**Bunk bed for a shared children's room**

**Who and why**
- Families with two children in a small room. Later the children get rooms of their own, so the bunk must also serve as two single beds.
- Buyers want a traditional country look in a pale finish.

**Product**
- A wooden bunk bed with a ladder and a guarded upper bed. Mattresses are not included.
- 2,000 a year.

**Must fit**
- Two mattresses, 900 x 1900 mm, up to 150 mm thick.
- Floor space of 2.3 x 1.2 m, ladder included; height up to 1.7 m.
- Storage boxes underneath: 250 mm clear.
- At least 700 mm from the lower slats to anything above.

**Loads**
- 1,000 N on each bed, anywhere, including at its edge.
- 1,000 N on any tread.
- 500 N outward on any guard.

**Safety, following EN 747**
- Guard at least 160 mm above the upper mattress.
- Entry 300 to 400 mm wide.
- Openings in guards and bed bases, and beside the ladder: up to 25 mm, or 60 to 75 mm.
- Treads 200 to 300 mm apart, even within 2 mm, at least 300 mm clear width.
- The upper bed stays on when pushed up with 500 N at a post.

**Delivery and use**
- Ships flat in two cartons, 80 kg at most in all.
- Two adults put it up with hex keys and screwdrivers, without drilling.
- Dry, heated rooms; the wood will shrink and swell with the seasons.

**Maker**
- A solid-wood furniture factory working in batches of a few hundred.
- Its lathe takes pieces up to 1,000 mm long.

The designer's answer:

**1. What the loads ask for**

The hard cases are local. Someone kneeling on the upper bed puts 1,000 N on two slats. Someone sitting on the edge puts it on one side rail. A push of 500 N bends a guardrail outward. I use pine for every wooden part but the dowels: it is light, turns well and takes a pale stain.

**2. Two beds stacked, not one tall frame**

One post from floor to top would be 1,515 mm long. The lathe can't take it, and the bunk could never become two beds. So each corner has two posts, 778 and 737 mm long, meeting at turned feet and buns.

A 15 x 90 mm beech dowel stands 45 mm deep in each lower post and enters the upper one with 0.5 mm of play. The end faces carry the weight and the dowels stop sliding, but not lifting. The upper bed weighs about 38 kg, so 38 x 9.8 / 2 = 186 N would raise its rear edge, and the brief asks for 500 N.

So a steel strap, 230 x 20 x 3 mm, crosses each joint on the end face of the bed, with a 7 mm connector screw into the flat of either post. If only the first 20 mm of a screw pressed on the wood, 500 N would make 500 / (7 x 20) = 3.6 MPa, against some 25 for pine along the grain. The strap itself sees 500 / 36 = 14 MPa beside its holes. Once straps and ladder are unscrewed, the upper bed lifts off.

The beds are 830 mm apart in height. From the lower slats, at 331 mm, to the underside of the upper side rails, at 1,096 mm, there is 765 mm.

**3. Posts that are round only between the joints**

The posts are 82 mm square, with necks and beads turned between the joints. Every rail meets flat wood. Side rails and end rails join at the same height on neighbouring faces, so their holes are staggered: the end rail's screw passes 11 mm below the upper side rail bolt, centre to centre.

**4. Ends of spindles between two rails**

A solid panel would fill the 217 mm between the rails, but it would move about 2 mm with the seasons between rails that the posts hold at fixed heights, so it would have to float in grooves. Nine spindles avoid that and suit the style. At 88.5 mm pitch they leave 61.5 mm at the belly and 74.5 mm at their 14 mm ends.

Each rail has two glued dowels and one long screw an end. The two rails together keep the frame square. The crest rail's top is a wave of large arcs.

**5. Side rails that can be retightened**

Screws in end grain loosen as the wood shrinks and lose grip at each rebuilding, so I keep them for the guardrails, the treads and the glued end frames. The side rails have two M6 bolts an end, 68 mm apart, drawing the rail's end against the post, with a dowel between to carry the rail during assembly.

The rails are 132 x 22 mm. With 1,000 N at mid-span of 1,908 mm, the stress is 477 Nm / 64,000 mm³ = 7.5 MPa. If the front rail also takes a whole climber at the nearer stile, it reaches about 11 MPa.

**6. Slats on ledges, and the nuts in their way**

Slats laid on top of the rails would let the mattress slide off. On ledges along the rails' lower edges they leave 67 mm of rail above them.

A slat is 70 x 20 mm. With 500 N at the middle of an 887 mm span, the stress is 111 Nm / 4,600 mm³ = 24 MPa, so this stock is picked free of large knots.

The ledge and the lower bolts want the same place. Ledges that ended short of open nut pockets would stop the slats about 93 mm from the end rails, where a child can be trapped. So on both beds they run from post to post:
- **Upper bolts:** half-moon nuts sit in open 28 mm pockets, clear above the slats. This is quick to assemble.
- **Lower bolts:** a 28 mm pocket would take away nearly half of the end slat's seat, so these bolts take 10 mm barrel nuts, slipped in through a 12 x 9 mm groove in the ledge's top. The groove stops 6 mm short of the inner face and the end slat covers most of it, which keeps fingers out. The end slats are notched round the posts and come within 21.5 mm of the end rails.

The ledges are 45 mm high because a loaded end slat tries to peel them off the rail. At 25 mm the glue at their ends would see up to an estimated 1.9 MPa, against 2.5 to 3 for pine across the grain, which is too little above another sleeper. The stress falls with the square of the height, so 45 mm brings it to 1.9 x (25 / 45)² = 0.6 MPa. The extra height goes downward, with the rail behind it: raising the slats instead would block the ladder's and the upright's fixings, 11 mm above them.

**7. A guard that doesn't bend away**

Two rails, 70 mm deep with 70 mm gaps, stand above each upper side rail. The front ones span 1,513 mm: 500 N at the middle gives 189 Nm / 7,800 mm³ = 24 MPa at 26 mm thick. In 22 mm stock it would be over 33.

The rear ones are 1,908 mm long and would reach 31 MPa alone. An upright bolted to the side rail supports their middles.

**8. A vertical ladder that also holds the guard**

A ladder leaning at 15 degrees would stand about 330 mm out from the rail and make the bed some 1.33 m wide. A vertical one, screwed to both front side rails, keeps it to 1,065 mm.

Its left stile runs on up and carries the free ends of the front guardrails, which saves a separate post. Each rail has two screws there, 30 mm from its end, with flat-bottomed heads that don't wedge the grain. The ladder stands 62 mm from the right-hand posts, within the safe band.

Treads are 58 x 22 mm, housed 6 mm into the stiles, so wood carries the foot and screws only hold the stiles together. At 1,000 N the stress is 76.5 Nm / 4,250 mm³ = 18 MPa.

**Making 2,000 a year**
- **Posts:** turned from planed squares between centres, then bored in jigs, one for each hand. Shoulders slope, so the tool enters the corners gradually.
- **Spindles:** turned from rod, one shape for all 36.
- **Crest rails:** wave routed, then sockets and ends drilled.
- **Other rails, ledges, slats, treads and upright:** sawn from planed or moulded strip, then drilled. Pockets, grooves, notches and eased rail ends are routed.
- **Stiles:** sawn, with rounded tops and housings routed.
- **Post straps:** cut from 20 x 3 mm steel bar, drilled, eased and painted by an outside metal shop.
- **Finish:** white stain under clear lacquer. Slats, ledges and the side rails' inner faces stay bare.

**Bought parts**
- Beech dowels, M6 bolts with half-moon, barrel and sleeve nuts, connector screws, wood screws and 68 cover caps. The connectors share a 4 mm hex socket.

**Assembly**
1. At the factory, glue up the four end frames, and glue and screw the ledges to the side rails.
2. At home, bolt the upper bed together with its rear guardrails. Screw the ladder together.
3. Bolt the lower bed together and screw its slats down.
4. Insert the stacking dowels, lower the upper bed on, screw a strap across each post joint, and screw the upper slats down.
5. Bolt on the rear upright, then fix the ladder and the front guardrails.
6. Cap the heads. Retighten the bolts after some weeks.

**Check against the brief**
- **Mattress:** met. 1,908 mm between posts leaves only 4 mm an end, so a mattress made over length will press on the posts; 912 mm remains between the caps inside the upper rails.
- **Space:** met, 2,088 x 1,065 x 1,542 mm over caps and ladder.
- **Clearances:** met, 266 mm below and 765 mm between the beds.
- **Mass:** not shown yet. 0.141 m³ of pine at 500 kg/m³, plus 3 kg of fittings, is about 74 kg, which leaves 6 kg for the packaging; at 550 kg/m³ the bed alone would be 81 kg. A packed set must be weighed before release, and the posts made slimmer if it is over 80 kg. End frames go in one carton, boards in the other.
- **Guard height:** met, 197 mm above a 150 mm mattress.
- **Entry:** met, 365 mm.
- **Openings:** met. Guards leave 70 mm, slats 62.5, spindles 61.5 to 74.5 and the ladder's side 62, and both bases come within 21.5 mm of their end rails.
- **Treads:** spacing met, 256 mm. The clear width is 300 mm only as drawn, with nothing to spare, so a short tread or a deep housing would miss it: the treads must be drawn longer by those tolerances. The first is a high step, 395 mm from the floor.
- **Loads:** to be tested. Slats and front guardrails reach 24 MPa, the whole characteristic strength of C24 pine, so a stronger grade must be specified for them. The long stile's hold on the upper rail needs the guard test, and so does the rear upright, which would reach 35 MPa at its bolts if it took the whole push alone; how it shares that push with the guardrails has to be worked out first.
- **Push-up at a post:** met by calculation. The straps carry the 500 N, at 3.6 MPa on the wood, where the upper bed's weight alone gives way at 186 N. A hex key undoes them, so the beds still part, but the bunk must never be used without them.
- **Two single beds:** met. The upper bed stands on its own feet, its slats 52 mm higher than the other's.
- **Home assembly:** met. Every hole is made at the factory.

design.py (build123d, millimetres) builds the pieces and their assembly, and ends with product, the parts list, where each made piece names the folder of its shop programs. Its other words: bodies: what moves as one, the first standing still; joins: how the copies of a body hold; order: each copy with the way it comes from, and how far; carries: the load of its use; yearly: how many are made in a year; spec: the ratings, loads, sizes and flows of such a product.

FILE: design.py
"""Pine bunk bed with turned posts, for two mattresses of 900 x 1900."""
from build123d import *

# Posts; heights are those of the lower bed
POST, POST_EDGE = 82, 4
POST_X, POST_Y = 995, 470
SPLIT, TOP, BED_PITCH = 778, 1515, 830
UPPER_SHIFT = BED_PITCH - SPLIT  # the upper bed's legs are so much longer
NECK_R, BEAD_R, BUN_R, END_R, CROWN_R, SWING_R, COVE = 35, 37.5, 39.5, 32, 42, 60, 3.5
FOOT_H, FOOT_EDGE, LEG_Z, NECK_H, NECK_Z, BUN_Z = 62, 3, 76, 28, (428, 564), 712

# Boards
THICK, EDGE = 22, 3
GUARD_T = 26  # flush outside with the side rails
SIDE_H, SIDE_DROP, SIDE_Z, SIDE_OUT = 132, 10, 342, 2  # SIDE_Z is the middle of the joints; the rail's own lies SIDE_DROP lower
SIDE_L, SIDE_Y = 2 * POST_X - POST, POST_Y + SIDE_OUT
END_L, END_H, END_Z, END_SCREW = 2 * POST_Y - POST, 94, 298, 67
CREST_Z, CREST_SCREW = 609, 44
CREST_WAVE = [(0, 103), (205, 82), (305, 86), (END_L / 2, 73)]  # peak, trough, shoulder, end
END_DOWELS, CREST_DOWELS = (16, 42), (13, 29)  # glued, above the rail's underside
FRAME_SCREW_Z = (END_Z + END_SCREW, CREST_Z + CREST_SCREW)
FRAME_DOWEL_Z = [END_Z + z for z in END_DOWELS] + [CREST_Z + z for z in CREST_DOWELS]
GUARD_H, GUARD_GAP, GUARD_SCREW, GUARD_DOWEL = 70, 70, 21, -12
GUARD_Z = [SIDE_Z - SIDE_DROP + BED_PITCH + (SIDE_H - GUARD_H) / 2 + n * (GUARD_H + GUARD_GAP) for n in (1, 2)]
GUARD_TOP, GUARD_OUT = GUARD_Z[1] + GUARD_H / 2, SIDE_OUT + (THICK - GUARD_T) / 2
GUARD_Y = POST_Y + GUARD_OUT

# Spindles
SPINDLES, SPINDLE_PITCH, SPINDLE_L = 9, 88.5, CREST_Z - END_Z - END_H
SPINDLE_R, SPINDLE_WAIST_R, SPINDLE_END_R, SPINDLE_SWELL, SPINDLE_WAIST = 13.5, 11, 7, 42, 60
SOCKET_D, SOCKET_DEPTH, PIN_D, PIN_L = 12, 16, 11.9, 15
SPINDLE_X = [(n - (SPINDLES - 1) / 2) * SPINDLE_PITCH for n in range(SPINDLES)]

# Slatted base
SLATS, SLAT_PITCH, SLAT_W, SLAT_T, SLAT_PLAY = 15, 132.5, 70, 20, 5  # each base comes within 25 of its end rails
SLAT_L = 2 * (SIDE_Y - SLAT_PLAY) - THICK
SLAT_X = [(n - (SLATS - 1) / 2) * SLAT_PITCH for n in range(SLATS)]
NOTCH_R, NOTCH_PLAY = 6, 2  # the end slats fit round the posts
NOTCH_X, NOTCH_Y = END_L / 2 - NOTCH_PLAY, SIDE_L / 2 - NOTCH_PLAY - SLAT_X[-1]
LEDGE_L, LEDGE_W, LEDGE_H, LEDGE_EDGE = SIDE_L - 2, 30, 45, 1  # from post to post, and high enough for its glue
RELIEF_W, RELIEF_DEPTH = 12, 9  # a groove in the ledge's top to each barrel nut
RELIEF_L = 24  # the groove stops short of the ledge's inner face, so the end slat shuts it against fingers
LEDGE_SCREWS, LEDGE_PITCH = 6, 340
LEDGE_SCREW_X = [(n - (LEDGE_SCREWS - 1) / 2) * LEDGE_PITCH for n in range(LEDGE_SCREWS)]
LEDGE_Z, SLAT_SCREW_OFF = (LEDGE_H - SIDE_H) / 2 - SIDE_DROP, 3  # from the middles of the side joints and the ledge
SLAT_SCREW_Y = SIDE_Y - (THICK + LEDGE_W) / 2 - SLAT_SCREW_OFF

# Ladder and guard upright; the upright is as wide as a stile
STILE_W, LADDER_W, TREAD_T, TREAD_W, TREAD_EDGE = 66, 300, 22, 58, 8
LADDER_GAP = 62  # to the posts: 60 to 75 traps neither foot nor head
LADDER_X = SIDE_L / 2 - LADDER_GAP - THICK - LADDER_W / 2
HOUSING_DEPTH, HOUSING_PLAY = 6, 0.5
TREAD_L, HOUSING_H = LADDER_W + 2 * HOUSING_DEPTH, TREAD_T + HOUSING_PLAY
LONG_X, SHORT_X = LADDER_X - (LADDER_W + THICK) / 2, LADDER_X + (LADDER_W + THICK) / 2
LADDER_Y = -SIDE_Y - (THICK + STILE_W) / 2
STILE_Z, SHORT_TOP, STILE_DROP = SIDE_Z - SIDE_DROP - SIDE_H / 2, 1220, 18
TREAD_Z = [384 + n * 256 for n in range(3)]
TREAD_FIX = 14  # the screw lies before the tread's middle
LADDER_FIX_Z = (SIDE_Z, SIDE_Z + BED_PITCH)
GUARD_FIX, GUARD_TAIL = (-15, 15), 30  # two screws into the long stile, and over 7 diameters of rail beyond them
FRONT_GUARD_L = SIDE_L / 2 + LONG_X + GUARD_TAIL
GUARD_FIX_Z = [z + fix for z in GUARD_Z for fix in GUARD_FIX]
UPRIGHT_Z = STILE_Z + BED_PITCH
UPRIGHT_SIDE_FIX, UPRIGHT_GUARD_FIX = [(x, z) for x in (-18, 18) for z in (0, 38)], 10  # bolts, from the middles of the side joints and the guardrails
UPRIGHT_FIX = [(x, SIDE_Z + BED_PITCH + z) for x, z in UPRIGHT_SIDE_FIX] + [(0, z + UPRIGHT_GUARD_FIX) for z in GUARD_Z]

# Fittings
BOLT_Z, POCKET_D, POCKET_IN = (-34, 34), 28, 49
POCKET_X = SIDE_L / 2 - POCKET_IN
BOLT_D, BOLT_L, BOLT_CLEAR, POCKET_DEPTH = 6, 130, 7, 17
NUT_R, NUT_W, NUT_T = 13.5, 12, 9
BARREL_D, BARREL_L, BARREL_SLOT, BARREL_CLEAR, BARREL_IN = 10, 16, 1.5, 10.5, 45  # the nuts behind the ledges
BARREL_X, BARREL_Z, POCKET_Z = SIDE_L / 2 - BARREL_IN, *BOLT_Z
BARREL_AXIS, BARREL_BOLT_HOLE = POCKET_DEPTH - THICK / 2, BARREL_IN + BARREL_D  # on its hole's floor, the nut is in line with the bolt
UPRIGHT_BOLT, SLEEVE_D, SLEEVE_L, SLEEVE_THREAD, SLEEVE_CLEAR = 40, 9, 17, 14.5, 9.5
SCREW_D, LONG_SCREW, SHORT_SCREW, CLEAR_D, PILOT_D = 7, 120, 60, 8, 5
HEAD_D, HEAD_H, KEY, KEY_DEPTH = 15, 2, 4, 3.5  # for a 4 mm hex key
CAP_D, CAP_H = 18, 5
CAP_GRIP = 0.09  # the peg as it sits; as sold it has crush ribs about 0.3 over the socket
WOOD_D, WOOD_HEAD, WOOD_CLEAR, WOOD_PILOT = 4, 8, 4.5, 2.6
SLAT_SCREW, LEDGE_SCREW, STILE_SCREW = 40, 45, 60
FLANGE_D, FLANGE_T, FLANGE_H = 10, 1, 2.5  # the stile screws' heads
DOWEL_D, DOWEL_L = 10, 40
STACK_D, STACK_L, STACK_PLAY = 15, 90, 0.5  # it stands in the lower post and has play in the upper
LOCK_T, LOCK_W, LOCK_L, LOCK_EDGE = 3, 20, 230, 0.5  # the straps that hold the upper bed down
LOCK_Z, LOCK_SHANK = (680, 890), 8  # a screw in the flat of either post, its plain shank snug in the wood
SPARE, DOWEL_SPARE = 1, 0.5  # a blind hole is so much deeper than what goes into it
DOWEL_DEPTH, TREAD_PILOT = DOWEL_L / 2 + DOWEL_SPARE, SHORT_SCREW - THICK + HOUSING_DEPTH + SPARE
LONG_PILOT, SHORT_PILOT, LOCK_PILOT = LONG_SCREW - POST + SPARE, SHORT_SCREW - THICK + SPARE, SHORT_SCREW - LOCK_T + SPARE
LEDGE_PILOT, SLAT_PILOT, STILE_PILOT = LEDGE_SCREW - LEDGE_W + SPARE, SLAT_SCREW - SLAT_T + SPARE, STILE_SCREW - GUARD_T + SPARE

X, Y, Z = Vector(1, 0, 0), Vector(0, 1, 0), Vector(0, 0, 1)
SIDES = (-1, 1)
ON_BASE = (Align.CENTER, Align.CENTER, Align.MIN)


def facing(point, into):
    """The place of a hole or fastener that enters a face at this point."""
    return Plane(point, z_dir=-into).location


def bore(points, into, d, depth, sunk=False):
    with Locations(*[facing(p, into) for p in points]):
        if sunk:
            CounterSinkHole(d / 2, WOOD_HEAD / 2, depth, 90)
        else:
            Hole(d / 2, depth)


def board(length, width, height, edge=EDGE):
    """Planed stock with eased edges, along x."""
    with BuildPart() as stock:
        with BuildSketch(Plane.YZ):
            RectangleRounded(width, height, edge)
        extrude(amount=length / 2, both=True)
    return stock.part


def post_profile(upper):
    """Foot, collar and two beads, with square blocks between them; a bun tops the lower post."""
    shift, height = (UPPER_SHIFT, TOP - SPLIT) if upper else (0, SPLIT)
    low, high = (z + shift for z in NECK_Z)
    slope = SWING_R - NECK_R
    with BuildSketch(Plane.XZ) as profile:
        with BuildLine():
            ThreePointArc((END_R, 0), (BUN_R, FOOT_H / 2), (NECK_R + 1, FOOT_H))
            ThreePointArc((NECK_R + 1, FOOT_H), (BEAD_R + 1, (FOOT_H + LEG_Z) / 2), (NECK_R, LEG_Z))
            for z in (low, high):
                ThreePointArc((NECK_R, z), (BEAD_R, z + NECK_H / 2), (NECK_R, z + NECK_H))
            blocks = [(LEG_Z, low), (low + NECK_H, high)]
            if upper:
                Polyline((NECK_R, high + NECK_H), (SWING_R, high + NECK_H + slope),
                         (SWING_R, height - SWING_R + CROWN_R), (CROWN_R, height))
            else:
                blocks.append((high + NECK_H, BUN_Z))
                ThreePointArc((NECK_R, BUN_Z), (BUN_R, (BUN_Z + height) / 2), (END_R, height))
            for start, end in blocks:
                Polyline((NECK_R, start), (SWING_R, start + slope), (SWING_R, end - slope), (NECK_R, end))
            Polyline((CROWN_R if upper else END_R, height), (0, height), (0, 0), (END_R, 0))
        make_face()
        fillet([v for v in profile.vertices() if END_R < v.X < BEAD_R], COVE)
        fillet([v for v in profile.vertices() if abs(v.X - END_R) < 0.01], FOOT_EDGE)
    return profile.sketch


def post(upper, hand, guard_z=()):
    """The end frame joins at +y, the side rail at +x (hand 1) or -x (hand -1)."""
    shift, height = (UPPER_SHIFT, TOP - SPLIT) if upper else (0, SPLIT)
    face, guards = hand * POST / 2, [z - SPLIT for z in guard_z]
    with BuildPart() as part:
        with BuildSketch():
            RectangleRounded(POST, POST, POST_EDGE)
        extrude(amount=height)
        revolve(post_profile(upper).face(), Axis.Z, mode=Mode.INTERSECT)
        bore([(0, -POST / 2, shift + z) for z in FRAME_SCREW_Z], Y, CLEAR_D, POST)
        bore([(0, POST / 2, shift + z) for z in FRAME_DOWEL_Z], -Y, DOWEL_D, DOWEL_DEPTH)
        bore([(face, -SIDE_OUT, shift + SIDE_Z + z) for z in BOLT_Z], -hand * X, BOLT_CLEAR, POST)
        bore([(face, -SIDE_OUT, shift + SIDE_Z)], -hand * X, DOWEL_D, DOWEL_DEPTH)
        for z in guards:
            bore([(face, -GUARD_OUT, z + GUARD_SCREW)], -hand * X, CLEAR_D, POST)
            bore([(face, -GUARD_OUT, z + GUARD_DOWEL)], -hand * X, DOWEL_D, DOWEL_DEPTH)
        if upper:
            bore([(0, 0, 0)], Z, STACK_D + STACK_PLAY, STACK_L / 2 + SPARE)
        else:
            bore([(0, 0, height)], -Z, STACK_D, STACK_L / 2)
        lock = (-face, 0, LOCK_Z[1] - SPLIT if upper else LOCK_Z[0])
        bore([lock], hand * X, SCREW_D, LOCK_SHANK)
        bore([lock], hand * X, PILOT_D, LOCK_PILOT)
    return part.part


def make_lower_post_a():
    return post(False, 1)


def make_lower_post_b():
    return post(False, -1)


def make_upper_post_a():
    return post(True, 1, GUARD_Z)


def make_upper_post_b():
    return post(True, -1, GUARD_Z)


def make_entry_post():
    return post(True, -1)


def spindle_profile():
    """A long belly between two acorns, and a pin at each end."""
    half = SPINDLE_L / 2
    waist = half - SPINDLE_WAIST
    with BuildSketch(Plane.XZ) as profile:
        with BuildLine():
            ThreePointArc((SPINDLE_WAIST_R, -waist), (SPINDLE_R, 0), (SPINDLE_WAIST_R, waist))
            for s in SIDES:
                swell = (SPINDLE_R, s * (half - SPINDLE_SWELL))
                TangentArc(swell, (SPINDLE_WAIST_R, s * waist), tangent=(0, -s))
                TangentArc(swell, (SPINDLE_END_R, s * half), tangent=(0, s))
                Polyline((SPINDLE_END_R, s * half), (PIN_D / 2, s * half), (PIN_D / 2, s * (half + PIN_L - 1)),
                         (PIN_D / 2 - 1, s * (half + PIN_L)), (0, s * (half + PIN_L)))
            Line((0, -half - PIN_L), (0, half + PIN_L))
        make_face()
        fillet([v for v in profile.vertices() if abs(v.X - SPINDLE_WAIST_R) < 0.01], 2 * COVE)
    return profile.sketch


def make_spindle():
    with BuildPart() as part:
        revolve(spindle_profile().face(), Axis.Z)
    return part.part


def frame_rail(blank, dowel_z, screw_z, socket_z, into):
    """Dowel holes, screw pilots and spindle sockets of a rail whose underside is z = 0."""
    with BuildPart() as part:
        add(blank)
        for s in SIDES:
            bore([(s * END_L / 2, 0, z) for z in dowel_z], -s * X, DOWEL_D, DOWEL_DEPTH)
            bore([(s * END_L / 2, 0, screw_z)], -s * X, PILOT_D, LONG_PILOT)
        bore([(x, 0, socket_z) for x in SPINDLE_X], into, SOCKET_D, SOCKET_DEPTH)
    return part.part


def make_end_rail():
    return frame_rail(Pos(0, 0, END_H / 2) * board(END_L, THICK, END_H), END_DOWELS, END_SCREW, END_H, -Z)


def crest_wave():
    """The crest's top edge, as tangent arcs."""
    peak, trough, shoulder, end = (Vector(p) for p in CREST_WAVE)
    with BuildLine() as wave:
        for start, stop in ((peak, trough), (trough, shoulder)):
            for level, way in ((start, X), (stop, -X)):
                TangentArc(level, (start + stop) / 2, tangent=way)
        TangentArc(shoulder, end, tangent=X)
        mirror(about=Plane.YZ)
    return wave.wire()


def make_crest_rail():
    x, z = CREST_WAVE[-1]
    with BuildPart() as blank:
        with BuildSketch(Plane.XZ):
            with BuildLine():
                add(crest_wave())
                Polyline((-x, z), (-x, 0), (x, 0), (x, z))
            make_face()
        extrude(amount=THICK / 2, both=True)
        fillet([e for e in blank.edges().filter_by(Plane.XZ) if abs(e.center().X) < x - 1], EDGE)
    return frame_rail(blank.part, CREST_DOWELS, CREST_SCREW, 0, Z)


def side_rail(ladder_x=(), upright_fix=()):
    """The inner face, with the nut pockets, is at +y; the lower bolts take barrel nuts."""
    with BuildPart() as part:
        add(Pos(0, 0, -SIDE_DROP) * board(SIDE_L, THICK, SIDE_H))
        for s in SIDES:
            bore([(s * POCKET_X, THICK / 2, POCKET_Z)], -Y, POCKET_D, POCKET_DEPTH)
            bore([(s * SIDE_L / 2, 0, POCKET_Z)], -s * X, BOLT_CLEAR, POCKET_IN)
            bore([(s * BARREL_X, THICK / 2, BARREL_Z)], -Y, BARREL_CLEAR, POCKET_DEPTH)
            bore([(s * SIDE_L / 2, 0, BARREL_Z)], -s * X, BOLT_CLEAR, BARREL_BOLT_HOLE)
            bore([(s * SIDE_L / 2, 0, 0)], -s * X, DOWEL_D, DOWEL_DEPTH)
        bore([(x, THICK / 2, LEDGE_Z) for x in LEDGE_SCREW_X], -Y, WOOD_PILOT, LEDGE_PILOT)
        if ladder_x:
            bore([(x, THICK / 2, 0) for x in ladder_x], -Y, CLEAR_D, THICK)
        if upright_fix:
            bore([(x, THICK / 2, z) for x, z in upright_fix], -Y, BOLT_CLEAR, THICK)
    return part.part


def make_front_rail():
    return side_rail(ladder_x=(LONG_X, SHORT_X))


def make_lower_rear_rail():
    return side_rail()


def make_upper_rear_rail():
    return side_rail(upright_fix=UPRIGHT_SIDE_FIX)


def make_ledge():
    with BuildPart() as part:
        add(board(LEDGE_L, LEDGE_W, LEDGE_H, LEDGE_EDGE))
        bore([(x, LEDGE_W / 2, 0) for x in LEDGE_SCREW_X], -Y, WOOD_CLEAR, LEDGE_W, sunk=True)
        bore([(x, SLAT_SCREW_OFF, LEDGE_H / 2) for x in SLAT_X], -Z, WOOD_PILOT, SLAT_PILOT)
        with BuildSketch(Plane.XY.offset(LEDGE_H / 2)):
            with Locations(*[(s * BARREL_X, -LEDGE_W / 2) for s in SIDES]):
                SlotOverall(2 * RELIEF_L, RELIEF_W, rotation=90)
        extrude(amount=-RELIEF_DEPTH, mode=Mode.SUBTRACT)
    return part.part


def make_slat():
    with BuildPart() as part:
        add(board(SLAT_L, SLAT_W, SLAT_T))
        bore([(s * SLAT_SCREW_Y, 0, SLAT_T / 2) for s in SIDES], -Z, WOOD_CLEAR, SLAT_T, sunk=True)
    return part.part


def make_end_slat():
    """The first and last slat of a base; the notched edge, at +y, reaches in between the posts."""
    with BuildPart() as part:
        add(make_slat())
        with BuildSketch():
            with Locations(*[(s * (NOTCH_X + POST / 2), NOTCH_Y + POST / 2) for s in SIDES]):
                RectangleRounded(POST, POST, NOTCH_R)
        extrude(amount=SLAT_T / 2, both=True, mode=Mode.SUBTRACT)
    return part.part


def guard_end(x):
    """Screw pilot and dowel hole in a guardrail's end that meets a post."""
    into = X if x < 0 else -X
    bore([(x, 0, GUARD_SCREW)], into, PILOT_D, LONG_PILOT)
    bore([(x, 0, GUARD_DOWEL)], into, DOWEL_D, DOWEL_DEPTH)


def make_front_guardrail():
    """The end at the entry stands past the long stile, and is eased on both faces."""
    with BuildPart() as part:
        Box(FRONT_GUARD_L, GUARD_T, GUARD_H)
        fillet([*part.edges().filter_by(Axis.X), *part.edges().group_by(Axis.X)[-1].filter_by(Axis.Z)], EDGE)
        guard_end(-FRONT_GUARD_L / 2)
        bore([(FRONT_GUARD_L / 2 - GUARD_TAIL, GUARD_T / 2, z) for z in GUARD_FIX], -Y, WOOD_CLEAR, GUARD_T)
    return part.part


def make_rear_guardrail():
    with BuildPart() as part:
        add(board(SIDE_L, GUARD_T, GUARD_H))
        for s in SIDES:
            guard_end(s * SIDE_L / 2)
        bore([(0, GUARD_T / 2, UPRIGHT_GUARD_FIX)], -Y, BOLT_CLEAR, GUARD_T)
    return part.part


def make_upright():
    with BuildPart() as part:
        with BuildSketch():
            RectangleRounded(STILE_W, THICK, EDGE)
        extrude(amount=GUARD_TOP - UPRIGHT_Z)
        bore([(x, THICK / 2, z - UPRIGHT_Z) for x, z in UPRIGHT_FIX], -Y, SLEEVE_CLEAR, THICK)
    return part.part


def stile_head(top):
    """The stile's top, which falls in an arc to the front."""
    with BuildLine() as head:
        TangentArc((STILE_W / 2, top - STILE_Z), (-STILE_W / 2, top - STILE_Z - STILE_DROP), tangent=(-1, 0))
    return head.wire()


def stile(top, hand, guard_z=()):
    """The treads join at +x (hand 1) or -x (hand -1); the edge at +y lies against the bed."""
    head = stile_head(top)
    with BuildPart() as part:
        with BuildSketch(Plane.YZ):
            with BuildLine():
                add(head)
                Polyline(head @ 1, (-STILE_W / 2, 0), (STILE_W / 2, 0), head @ 0)
            make_face()
        extrude(amount=THICK / 2, both=True)
        fillet([e for e in part.edges().filter_by(Plane.YZ) if e.center().Z > 1], EDGE)
        with BuildSketch(Plane.YZ.offset(hand * THICK / 2)):  # housings, open at the back
            with Locations(*[(-TREAD_W / 2, z - STILE_Z - TREAD_T / 2) for z in TREAD_Z]):
                RectangleRounded(STILE_W + TREAD_EDGE, HOUSING_H, TREAD_EDGE, align=(Align.MIN, Align.MIN))
        extrude(amount=-hand * HOUSING_DEPTH, mode=Mode.SUBTRACT)
        bore([(-hand * THICK / 2, -TREAD_FIX, z - STILE_Z) for z in TREAD_Z], hand * X, CLEAR_D, THICK)
        bore([(0, STILE_W / 2, z - STILE_Z) for z in LADDER_FIX_Z], -Y, PILOT_D, SHORT_PILOT)
        if guard_z:
            bore([(0, STILE_W / 2, z - STILE_Z) for z in guard_z], -Y, WOOD_PILOT, STILE_PILOT)
    return part.part


def make_long_stile():
    return stile(GUARD_TOP, 1, GUARD_FIX_Z)


def make_short_stile():
    return stile(SHORT_TOP, -1)


def make_tread():
    with BuildPart() as part:
        add(board(TREAD_L, TREAD_W, TREAD_T, TREAD_EDGE))
        for s in SIDES:
            bore([(s * TREAD_L / 2, -TREAD_FIX, 0)], -s * X, PILOT_D, TREAD_PILOT)
    return part.part

def make_post_strap():
    """Flat steel bar along z, which ties an upper post to the lower one."""
    with BuildPart() as part:
        with BuildSketch(Plane.YZ):
            SlotOverall(LOCK_L, LOCK_W, rotation=90)
        extrude(amount=LOCK_T / 2, both=True)
        chamfer(part.edges().filter_by(Plane.YZ), LOCK_EDGE)
        bore([(LOCK_T / 2, 0, s * (LOCK_Z[1] - LOCK_Z[0]) / 2) for s in SIDES], -X, CLEAR_D, LOCK_T)
    return part.part


def make_dowel(d, length):  # hidden in the joints; its flutes are left off
    with BuildPart() as part:
        Cylinder(d / 2, length)
        chamfer(part.edges().filter_by(GeomType.CIRCLE), d / 8)
    return part.part


def make_connector(d, length):
    """Furniture bolt or screw with a flat head and a hex socket."""
    with BuildPart() as part:
        Cylinder(HEAD_D / 2, HEAD_H, align=ON_BASE)
        with Locations((0, 0, -length)):
            Cylinder(d / 2, length, align=ON_BASE)
        with BuildSketch(Plane.XY.offset(HEAD_H)):
            RegularPolygon(KEY / 2, 6, major_radius=False)
        extrude(amount=-KEY_DEPTH, mode=Mode.SUBTRACT)
    return part.part


def make_sleeve_nut():
    with BuildPart() as part:
        add(make_connector(SLEEVE_D, SLEEVE_L))
        bore([(0, 0, -SLEEVE_L)], Z, BOLT_D, SLEEVE_THREAD)
    return part.part

def make_half_moon_nut():
    """Its curved back bears on the pocket's wall at the origin; the bolt comes from +z."""
    with BuildPart() as part:
        with BuildSketch(Plane.XZ):
            Circle(NUT_R, align=(Align.CENTER, Align.MAX))
            Rectangle(2 * NUT_R, NUT_T, align=(Align.CENTER, Align.MAX), mode=Mode.INTERSECT)
        extrude(amount=NUT_W / 2, both=True)
        Hole(BOLT_D / 2)
    return part.part


def make_barrel_nut():
    """Cross dowel; the screwdriver slot lies along the thread, in x."""
    with BuildPart() as part:
        Cylinder(BARREL_D / 2, BARREL_L, align=ON_BASE)
        bore([(BARREL_D / 2, 0, BARREL_AXIS)], -X, BOLT_D, BARREL_D)
        with Locations((0, 0, BARREL_L - BARREL_SLOT)):
            Box(BARREL_D, BARREL_SLOT, BARREL_SLOT, align=ON_BASE, mode=Mode.SUBTRACT)
    return part.part


def make_cap():
    """Dome over a connector's head, with a peg for its socket."""
    with BuildPart() as part:
        with BuildSketch(Plane.XZ):
            with BuildLine():
                TangentArc((0, CAP_H), (CAP_D / 2, HEAD_H), tangent=(1, 0))
                Polyline((CAP_D / 2, HEAD_H), (CAP_D / 2, 0), (HEAD_D / 2 + 0.1, 0), (HEAD_D / 2 + 0.1, HEAD_H), (0, HEAD_H), (0, CAP_H))
            make_face()
        revolve(axis=Axis.Z)
        with BuildSketch(Plane.XY.offset(HEAD_H)):
            RegularPolygon((KEY + CAP_GRIP) / 2, 6, major_radius=False)
        extrude(amount=0.5 - KEY_DEPTH)
    return part.part


def make_wood_screw(length):  # out of sight; its cross recess is left off
    with BuildPart() as part:
        with BuildSketch(Plane.XZ):
            Polygon((0, 0), (0, -length), (WOOD_D / 2, 1.2 * WOOD_D - length), (WOOD_D / 2, (WOOD_D - WOOD_HEAD) / 2),
                    (WOOD_HEAD / 2, 0), align=None)
        revolve(axis=Axis.Z)
    return part.part


def make_stile_screw():  # out of sight; its cross recess is left off
    """Wood screw with a low domed flange head, whose flat underside can't wedge the rail open."""
    with BuildPart() as part:
        with BuildSketch(Plane.XZ):
            with BuildLine():
                TangentArc((0, FLANGE_H), (FLANGE_D / 2, FLANGE_T), tangent=(1, 0))
                Polyline((FLANGE_D / 2, FLANGE_T), (FLANGE_D / 2, 0), (WOOD_D / 2, 0), (WOOD_D / 2, 1.2 * WOOD_D - STILE_SCREW),
                         (0, -STILE_SCREW), (0, FLANGE_H))
            make_face()
        revolve(axis=Axis.Z)
    return part.part


if __name__ == "__main__":
    beds, turned, across = (0, BED_PITCH), Rot(0, 0, 180), Rot(0, 0, 90)
    ends = [(s * POST_X, z) for z in beds for s in SIDES]
    rails = [Pos(0, s * SIDE_Y, SIDE_Z + z) * (turned if s > 0 else Pos()) for z in beds for s in SIDES]
    ledges = [rail * Pos(0, (THICK + LEDGE_W) / 2, LEDGE_Z) for rail in rails]
    slat_z = STILE_Z + LEDGE_H + SLAT_T / 2
    slats = [Pos(x, 0, slat_z + z) * across for z in beds for x in SLAT_X[1:-1]]
    end_slats = [Pos(s * SLAT_X[-1], 0, slat_z + z) * Rot(0, 0, -s * 90) for z in beds for s in SIDES]
    guard_ends = [(s, y * GUARD_Y, z) for s, y in ((-1, -1), (-1, 1), (1, 1)) for z in GUARD_Z]
    bolts = [facing((s * (POST_X + POST / 2), y * SIDE_Y, SIDE_Z + z + b), -s * X) for z in beds for s in SIDES for y in SIDES for b in BOLT_Z]
    nuts = [rail * Pos(s * (POCKET_X + POCKET_D / 2), 0, POCKET_Z) * Rot(0, s * 90, 0) for rail in rails for s in SIDES]
    barrels = [rail * Pos(s * (BARREL_X + (BARREL_CLEAR - BARREL_D) / 2), -BARREL_AXIS, BARREL_Z) * Rot(-90, 0, 0) for rail in rails for s in SIDES]
    frame_screws = [facing((x, s * (POST_Y + POST / 2), z + h), -s * Y) for x, z in ends for s in SIDES for h in FRAME_SCREW_Z]
    guard_screws = [facing((s * (POST_X + POST / 2), y, z + GUARD_SCREW), -s * X) for s, y, z in guard_ends]
    tread_screws = [facing((LADDER_X + s * (LADDER_W / 2 + THICK), LADDER_Y - TREAD_FIX, z), -s * X) for s in SIDES for z in TREAD_Z]
    ladder_screws = [facing((x, THICK / 2 - SIDE_Y, z), -Y) for z in LADDER_FIX_Z for x in (LONG_X, SHORT_X)]
    lock_screws = [facing((s * (POST_X + POST / 2 + LOCK_T), y * POST_Y, z), -s * X) for s in SIDES for y in SIDES for z in LOCK_Z]
    upright_bolts = [facing((x, SIDE_Y + THICK / 2 - (THICK if z < GUARD_Z[0] else GUARD_T), z), Y) for x, z in UPRIGHT_FIX]
    sleeve_nuts = [facing((x, SIDE_Y + 1.5 * THICK, z), -Y) for x, z in UPRIGHT_FIX]
    heads = bolts + frame_screws + guard_screws + tread_screws + ladder_screws + lock_screws + upright_bolts + sleeve_nuts
    dowels = ([rail * facing((s * SIDE_L / 2, 0, 0), X) for rail in rails for s in SIDES]
              + [facing((s * SIDE_L / 2, y, z + GUARD_DOWEL), X) for s, y, z in guard_ends]
              + [facing((x, s * END_L / 2, z + h), Y) for x, z in ends for s in SIDES for h in FRAME_DOWEL_Z])

    lower_a, lower_b, upper_a = make_lower_post_a(), make_lower_post_b(), make_upper_post_a()
    end_rail, crest_rail, spindle = make_end_rail(), make_crest_rail(), make_spindle()
    front_rail, ledge, slat, end_slat = make_front_rail(), make_ledge(), make_slat(), make_end_slat()
    tread, post_strap = make_tread(), make_post_strap()
    front_guard, rear_guard = make_front_guardrail(), make_rear_guardrail()
    dowel, stacking_dowel, nut, cap = make_dowel(DOWEL_D, DOWEL_L), make_dowel(STACK_D, STACK_L), make_half_moon_nut(), make_cap()
    bolt, long_screw, short_screw = make_connector(BOLT_D, BOLT_L), make_connector(SCREW_D, LONG_SCREW), make_connector(SCREW_D, SHORT_SCREW)
    upright_bolt, sleeve_nut, barrel_nut = make_connector(BOLT_D, UPRIGHT_BOLT), make_sleeve_nut(), make_barrel_nut()
    slat_screw, ledge_screw, stile_screw = make_wood_screw(SLAT_SCREW), make_wood_screw(LEDGE_SCREW), make_stile_screw()

    assembly = Compound(children=[
        Pos(-POST_X, -POST_Y, 0) * lower_a,  # Lower post A-1
        Pos(POST_X, POST_Y, 0) * turned * lower_a,  # Lower post A-2
        Pos(-POST_X, POST_Y, 0) * turned * lower_b,  # Lower post B-1
        Pos(POST_X, -POST_Y, 0) * lower_b,  # Lower post B-2
        Pos(-POST_X, -POST_Y, SPLIT) * upper_a,  # Upper post A-1
        Pos(POST_X, POST_Y, SPLIT) * turned * upper_a,  # Upper post A-2
        Pos(-POST_X, POST_Y, SPLIT) * turned * make_upper_post_b(),  # Upper post B-1
        Pos(POST_X, -POST_Y, SPLIT) * make_entry_post(),  # Entry post-1
        *[Pos(x, 0, END_Z + z) * across * end_rail for x, z in ends],  # End rail
        *[Pos(x, 0, CREST_Z + z) * across * crest_rail for x, z in ends],  # Crest rail
        *[Pos(x, y, CREST_Z - SPINDLE_L / 2 + z) * spindle for x, z in ends for y in SPINDLE_X],  # Spindle
        *[place * front_rail for place in rails[::2]],  # Front rail
        rails[1] * make_lower_rear_rail(),  # Lower rear rail-1
        rails[3] * make_upper_rear_rail(),  # Upper rear rail-1
        *[place * ledge for place in ledges],  # Ledge
        *[place * slat for place in slats],  # Slat
        *[place * end_slat for place in end_slats],  # End slat
        *[Pos((FRONT_GUARD_L - SIDE_L) / 2, -GUARD_Y, z) * front_guard for z in GUARD_Z],  # Front guardrail
        *[Pos(0, GUARD_Y, z) * rear_guard for z in GUARD_Z],  # Rear guardrail
        Pos(0, SIDE_Y + THICK, UPRIGHT_Z) * make_upright(),  # Upright-1
        Pos(LONG_X, LADDER_Y, STILE_Z) * make_long_stile(),  # Long stile-1
        Pos(SHORT_X, LADDER_Y, STILE_Z) * make_short_stile(),  # Short stile-1
        *[Pos(LADDER_X, LADDER_Y, z) * tread for z in TREAD_Z],  # Tread
        *[Pos(s * (POST_X + (POST + LOCK_T) / 2), y * POST_Y, sum(LOCK_Z) / 2) * post_strap for s in SIDES for y in SIDES],  # Post strap
        *[place * dowel for place in dowels],  # Dowel
        *[Pos(s * POST_X, y * POST_Y, SPLIT) * stacking_dowel for s in SIDES for y in SIDES],  # Stacking dowel
        *[place * bolt for place in bolts],  # Bolt
        *[place * nut for place in nuts],  # Half-moon nut
        *[place * barrel_nut for place in barrels],  # Barrel nut
        *[place * long_screw for place in frame_screws + guard_screws],  # Long screw
        *[place * short_screw for place in tread_screws + ladder_screws + lock_screws],  # Short screw
        *[place * upright_bolt for place in upright_bolts],  # Upright bolt
        *[place * sleeve_nut for place in sleeve_nuts],  # Sleeve nut
        *[place * cap for place in heads],  # Cap
        *[place * facing((x, LEDGE_W / 2, 0), -Y) * ledge_screw for place in ledges for x in LEDGE_SCREW_X],  # Ledge screw
        *[place * Pos(s * SLAT_SCREW_Y, 0, SLAT_T / 2) * slat_screw for place in slats + end_slats for s in SIDES],  # Slat screw
        *[facing((LONG_X, GUARD_T / 2 - GUARD_Y, z), -Y) * stile_screw for z in GUARD_FIX_Z],  # Stile screw
    ])


def copies(name, first, count=1):
    return [f"{name}-{n}" for n in range(first, first + count)]


def put(names, way, travel):
    return {"put": names, "from": way, "travel": travel}


def caps(names):
    return [f"Cap-{CAPPED.index(name) + 1}" for name in names]


def driven(name, first, count, way, travel):
    """Screws or bolts from one side, and then their caps."""
    names = copies(name, first, count)
    return [put(names, way, travel), put(caps(names), way, 10)]


def from_inside(names, path):
    """The same for heads that face into a bed."""
    return [{"put": names, "path": path}, {"put": caps(names), "path": path}]


def connector(name, d, pitch, length, thread):
    return {"bought": name, "material": "steel", "finish": "zinc steel",
            "threads": [{"male": True, "d": d, "pitch": pitch, "from": [0, 0, thread - length], "to": [0, 0, -length]}]}


FRAME_POSTS = [("Lower post A-1", "Lower post B-1"), ("Lower post B-2", "Lower post A-2"),
               ("Upper post A-1", "Upper post B-1"), ("Entry post-1", "Upper post A-2")]
SIDE_RAILS = ["Front rail-1", "Lower rear rail-1", "Front rail-2", "Upper rear rail-1"]
LEDGES = copies("Ledge", 1, 4)
CAPPED = copies("Bolt", 1, 16) + copies("Long screw", 1, 22) + copies("Short screw", 1, 18) + copies("Upright bolt", 1, 6) + copies("Sleeve nut", 1, 6)
PAINTED = ["Lower post A", "Lower post B", "Upper post A", "Upper post B", "Entry post", "End rail", "Crest rail", "Spindle",
           "Front rail", "Lower rear rail", "Upper rear rail", "Front guardrail", "Rear guardrail", "Upright",
           "Long stile", "Short stile", "Tread"]


def frame_dowels(n, side):
    """Two for the end rail and two for the crest rail, at one post of an end frame."""
    return copies("Dowel", 15 + 8 * n + 4 * side, 4)


def end_frame(n):
    steps = [{"put": [f"End rail-{n + 1}"]}, put(copies("Spindle", SPINDLES * n + 1, SPINDLES), Z, 30), put([f"Crest rail-{n + 1}"], Z, 30)]
    for k, (name, way) in enumerate(zip(FRAME_POSTS[n], (-Y, Y))):
        steps += [put(frame_dowels(n, k), way, 30), put([name], way, 50), *driven("Long screw", 4 * n + 2 * k + 1, 2, way, 130)]
    return {"group": f"end {n + 1}", "steps": steps}


def rail_with_ledge(n):
    inward, left = (-Y, X) if n % 2 else (Y, -X)
    return {"group": f"rail {n + 1}", "steps": [
        {"put": [SIDE_RAILS[n]]}, put([LEDGES[n]], inward, 40),
        put(copies("Ledge screw", LEDGE_SCREWS * n + 1, LEDGE_SCREWS), inward, 55),
        put([f"Dowel-{2 * n + 1}"], left, 30), put([f"Dowel-{2 * n + 2}"], -left, 30)]}


def bolts_of(bed):
    """The nuts go straight into the rails' inner faces, the barrel nuts along the ledges' grooves."""
    nuts = [{"put": copies("Half-moon nut", 4 * bed + 2 * side + 1, 2) + copies("Barrel nut", 4 * bed + 2 * side + 1, 2),
             "path": [(POCKET_DEPTH + SPARE) * inward, 100 * inward + 500 * Z]} for side, inward in enumerate((Y, -Y))]
    return [*nuts, *driven("Bolt", 8 * bed + 1, 4, -X, 140), *driven("Bolt", 8 * bed + 5, 4, X, 140)]


def slats_of(bed, travel):
    """The plain slats and the two notched ones, and then their screws."""
    plain = SLATS - 2
    return [put(copies("Slat", plain * bed + 1, plain) + copies("End slat", 2 * bed + 1, 2), Z, travel),
            put(copies("Slat screw", 2 * plain * bed + 1, 2 * plain) + copies("Slat screw", 4 * plain + 4 * bed + 1, 4), Z, travel)]


product = {
    "name": "Pine bunk bed with turned posts",
    "yearly": 2000,
    "pieces": {
        # the paint is a white stain under clear lacquer, and the side rails' inner faces stay bare
        **{name: {"folder": name.lower().replace(" ", "_"), "material": "pine", "finish": "#e9dfd2 paint"} for name in PAINTED},
        "Ledge": {"folder": "ledge", "material": "pine", "finish": "pine"},
        "Slat": {"folder": "slat", "material": "pine", "finish": "pine"},
        "End slat": {"folder": "end_slat", "material": "pine", "finish": "pine"},
        "Post strap": {"folder": "post_strap", "material": "steel", "finish": "#e9dfd2 paint"},
        "Dowel": {"bought": f"fluted beech dowel {DOWEL_D} x {DOWEL_L}", "material": "beech", "finish": "beech"},
        "Stacking dowel": {"bought": f"fluted beech dowel {STACK_D} x {STACK_L}", "material": "beech", "finish": "beech"},
        "Bolt": connector(f"furniture connector bolt M{BOLT_D} x {BOLT_L}", BOLT_D, 1, BOLT_L, 40),
        "Half-moon nut": {"bought": f"half-moon nut M{BOLT_D}", "material": "zinc", "finish": "zinc",
                          "threads": [{"male": False, "d": BOLT_D, "pitch": 1, "from": [0, 0, -NUT_T], "to": [0, 0, 0]}]},
        "Barrel nut": {"bought": f"barrel nut M{BOLT_D}, {BARREL_D} x {BARREL_L}", "material": "steel", "finish": "zinc steel",
                       "threads": [{"male": False, "d": BOLT_D, "pitch": 1, "from": [-BARREL_D / 2, 0, BARREL_AXIS], "to": [BARREL_D / 2, 0, BARREL_AXIS]}]},
        "Long screw": connector(f"furniture connector screw {SCREW_D} x {LONG_SCREW}", SCREW_D, -3, LONG_SCREW, 50),
        "Short screw": connector(f"furniture connector screw {SCREW_D} x {SHORT_SCREW}", SCREW_D, -3, SHORT_SCREW, 50),
        "Upright bolt": connector(f"furniture connector bolt M{BOLT_D} x {UPRIGHT_BOLT}", BOLT_D, 1, UPRIGHT_BOLT, 30),
        "Sleeve nut": {"bought": f"furniture sleeve nut M{BOLT_D} x {SLEEVE_L}", "material": "steel", "finish": "zinc steel",
                       "threads": [{"male": False, "d": BOLT_D, "pitch": 1, "from": [0, 0, -SLEEVE_L], "to": [0, 0, SLEEVE_THREAD - SLEEVE_L]}]},
        "Cap": {"bought": f"cover cap {CAP_D} mm for a {KEY} mm hex socket", "material": "LDPE", "finish": "#f1ebe2 plastic"},
        "Ledge screw": {"bought": f"WOOD {WOOD_D}x{LEDGE_SCREW}"},
        "Slat screw": {"bought": f"WOOD {WOOD_D}x{SLAT_SCREW}"},
        "Stile screw": connector(f"flange-head wood screw {WOOD_D} x {STILE_SCREW}", WOOD_D, -1.8, STILE_SCREW, 36),
    },
    "bodies": {"bed": []},
    "joins": [
        *[[f"{rail}-{n + 1}", name, "glue"] for n, pair in enumerate(FRAME_POSTS) for name in pair for rail in ("End rail", "Crest rail")],
        *[[dowel, piece, "glue"] for n, pair in enumerate(FRAME_POSTS) for k, name in enumerate(pair)
          for dowel, rail in zip(frame_dowels(n, k), 2 * ["End rail"] + 2 * ["Crest rail"]) for piece in (name, f"{rail}-{n + 1}")],
        *[[f"Spindle-{n + 1}", f"{rail}-{n // SPINDLES + 1}", "glue"] for n in range(4 * SPINDLES) for rail in ("End rail", "Crest rail")],
        *[[ledge, rail, "glue"] for ledge, rail in zip(LEDGES, SIDE_RAILS)],
        *[[f"Stacking dowel-{n + 1}", name, "rests"] for n, name in enumerate(FRAME_POSTS[0] + FRAME_POSTS[1])],
        *[[f"Cap-{n + 1}", head, "press"] for n, head in enumerate(CAPPED)],
    ],
    "order": [
        *[end_frame(n) for n in range(4)],
        *[rail_with_ledge(n) for n in range(4)],
        {"group": "upper bed", "steps": [
            {"put": ["@end 3"]}, put(["@rail 3"], X, 40), put(["@rail 4"], X, 40),
            put(copies("Dowel", 9, 4), X, 30), put(copies("Rear guardrail", 1, 2), X, 40),
            put(copies("Dowel", 13, 2), X, 30), put(["@end 4"], X, 40), *bolts_of(1),
            *driven("Long screw", 19, 2, -X, 130), *driven("Long screw", 21, 2, X, 130)]},
        {"group": "ladder", "steps": [
            {"put": ["Long stile-1"]}, put(copies("Tread", 1, 3), X, 30), put(["Short stile-1"], X, 30),
            *driven("Short screw", 1, 3, -X, 70), *driven("Short screw", 4, 3, X, 70)]},
        {"put": ["@end 1"]}, put(["@rail 1"], X, 40), put(["@rail 2"], X, 40), put(["@end 2"], X, 40), *bolts_of(0),
        *slats_of(0, 500),
        put(copies("Stacking dowel", 1, 4), Z, 60), put(["@upper bed"], Z, 60),
        put(copies("Post strap", 1, 2), -X, 30), *driven("Short screw", 11, 4, -X, 70),
        put(copies("Post strap", 3, 2), X, 30), *driven("Short screw", 15, 4, X, 70),
        *slats_of(1, 450),
        put(["Upright-1"], Y, 30), put(copies("Sleeve nut", 1, 6), Y, 30), *from_inside(copies("Upright bolt", 1, 6), [-200 * Y, 450 * Z]),
        put(caps(copies("Sleeve nut", 1, 6)), Y, 10),  # a second key holds each nut until its bolt is tight
        put(["@ladder"], -Y, 80),
        *from_inside(copies("Short screw", 7, 2), [200 * Y, 450 * Z, 1100 * Y]), *from_inside(copies("Short screw", 9, 2), [200 * Y, 450 * Z]),
        {"put": copies("Front guardrail", 1, 2), "path": [30 * X, 200 * Y, 450 * Z]}, *driven("Long screw", 17, 2, -X, 130),
        {"put": copies("Stile screw", 1, 4), "path": [200 * Y, 450 * Z]},
    ],
    # 100 kg lying on the lower bed, kneeling on the upper in its middle and at its end, and on one tread
    "carries": [{"on": copies("Slat", 5, 5), "newtons": 1000}, {"on": copies("Slat", SLATS + 5, 2), "newtons": 1000},
                {"on": [f"Slat-{2 * SLATS - 4}", "End slat-4"], "newtons": 1000}, {"on": ["Tread-2"], "newtons": 1000}],
    "spec": {"size": [2 * (POST_X + LOCK_T + CAP_H) + POST, POST_Y + POST / 2 + CAP_H + STILE_W / 2 - LADDER_Y, CREST_Z + BED_PITCH + CREST_WAVE[0][1]],
             "loads": [{"on": "Front guardrail-2", "newtons": 500, "way": -Y}, {"on": "Rear guardrail-2", "newtons": 500, "way": Y}]},
}
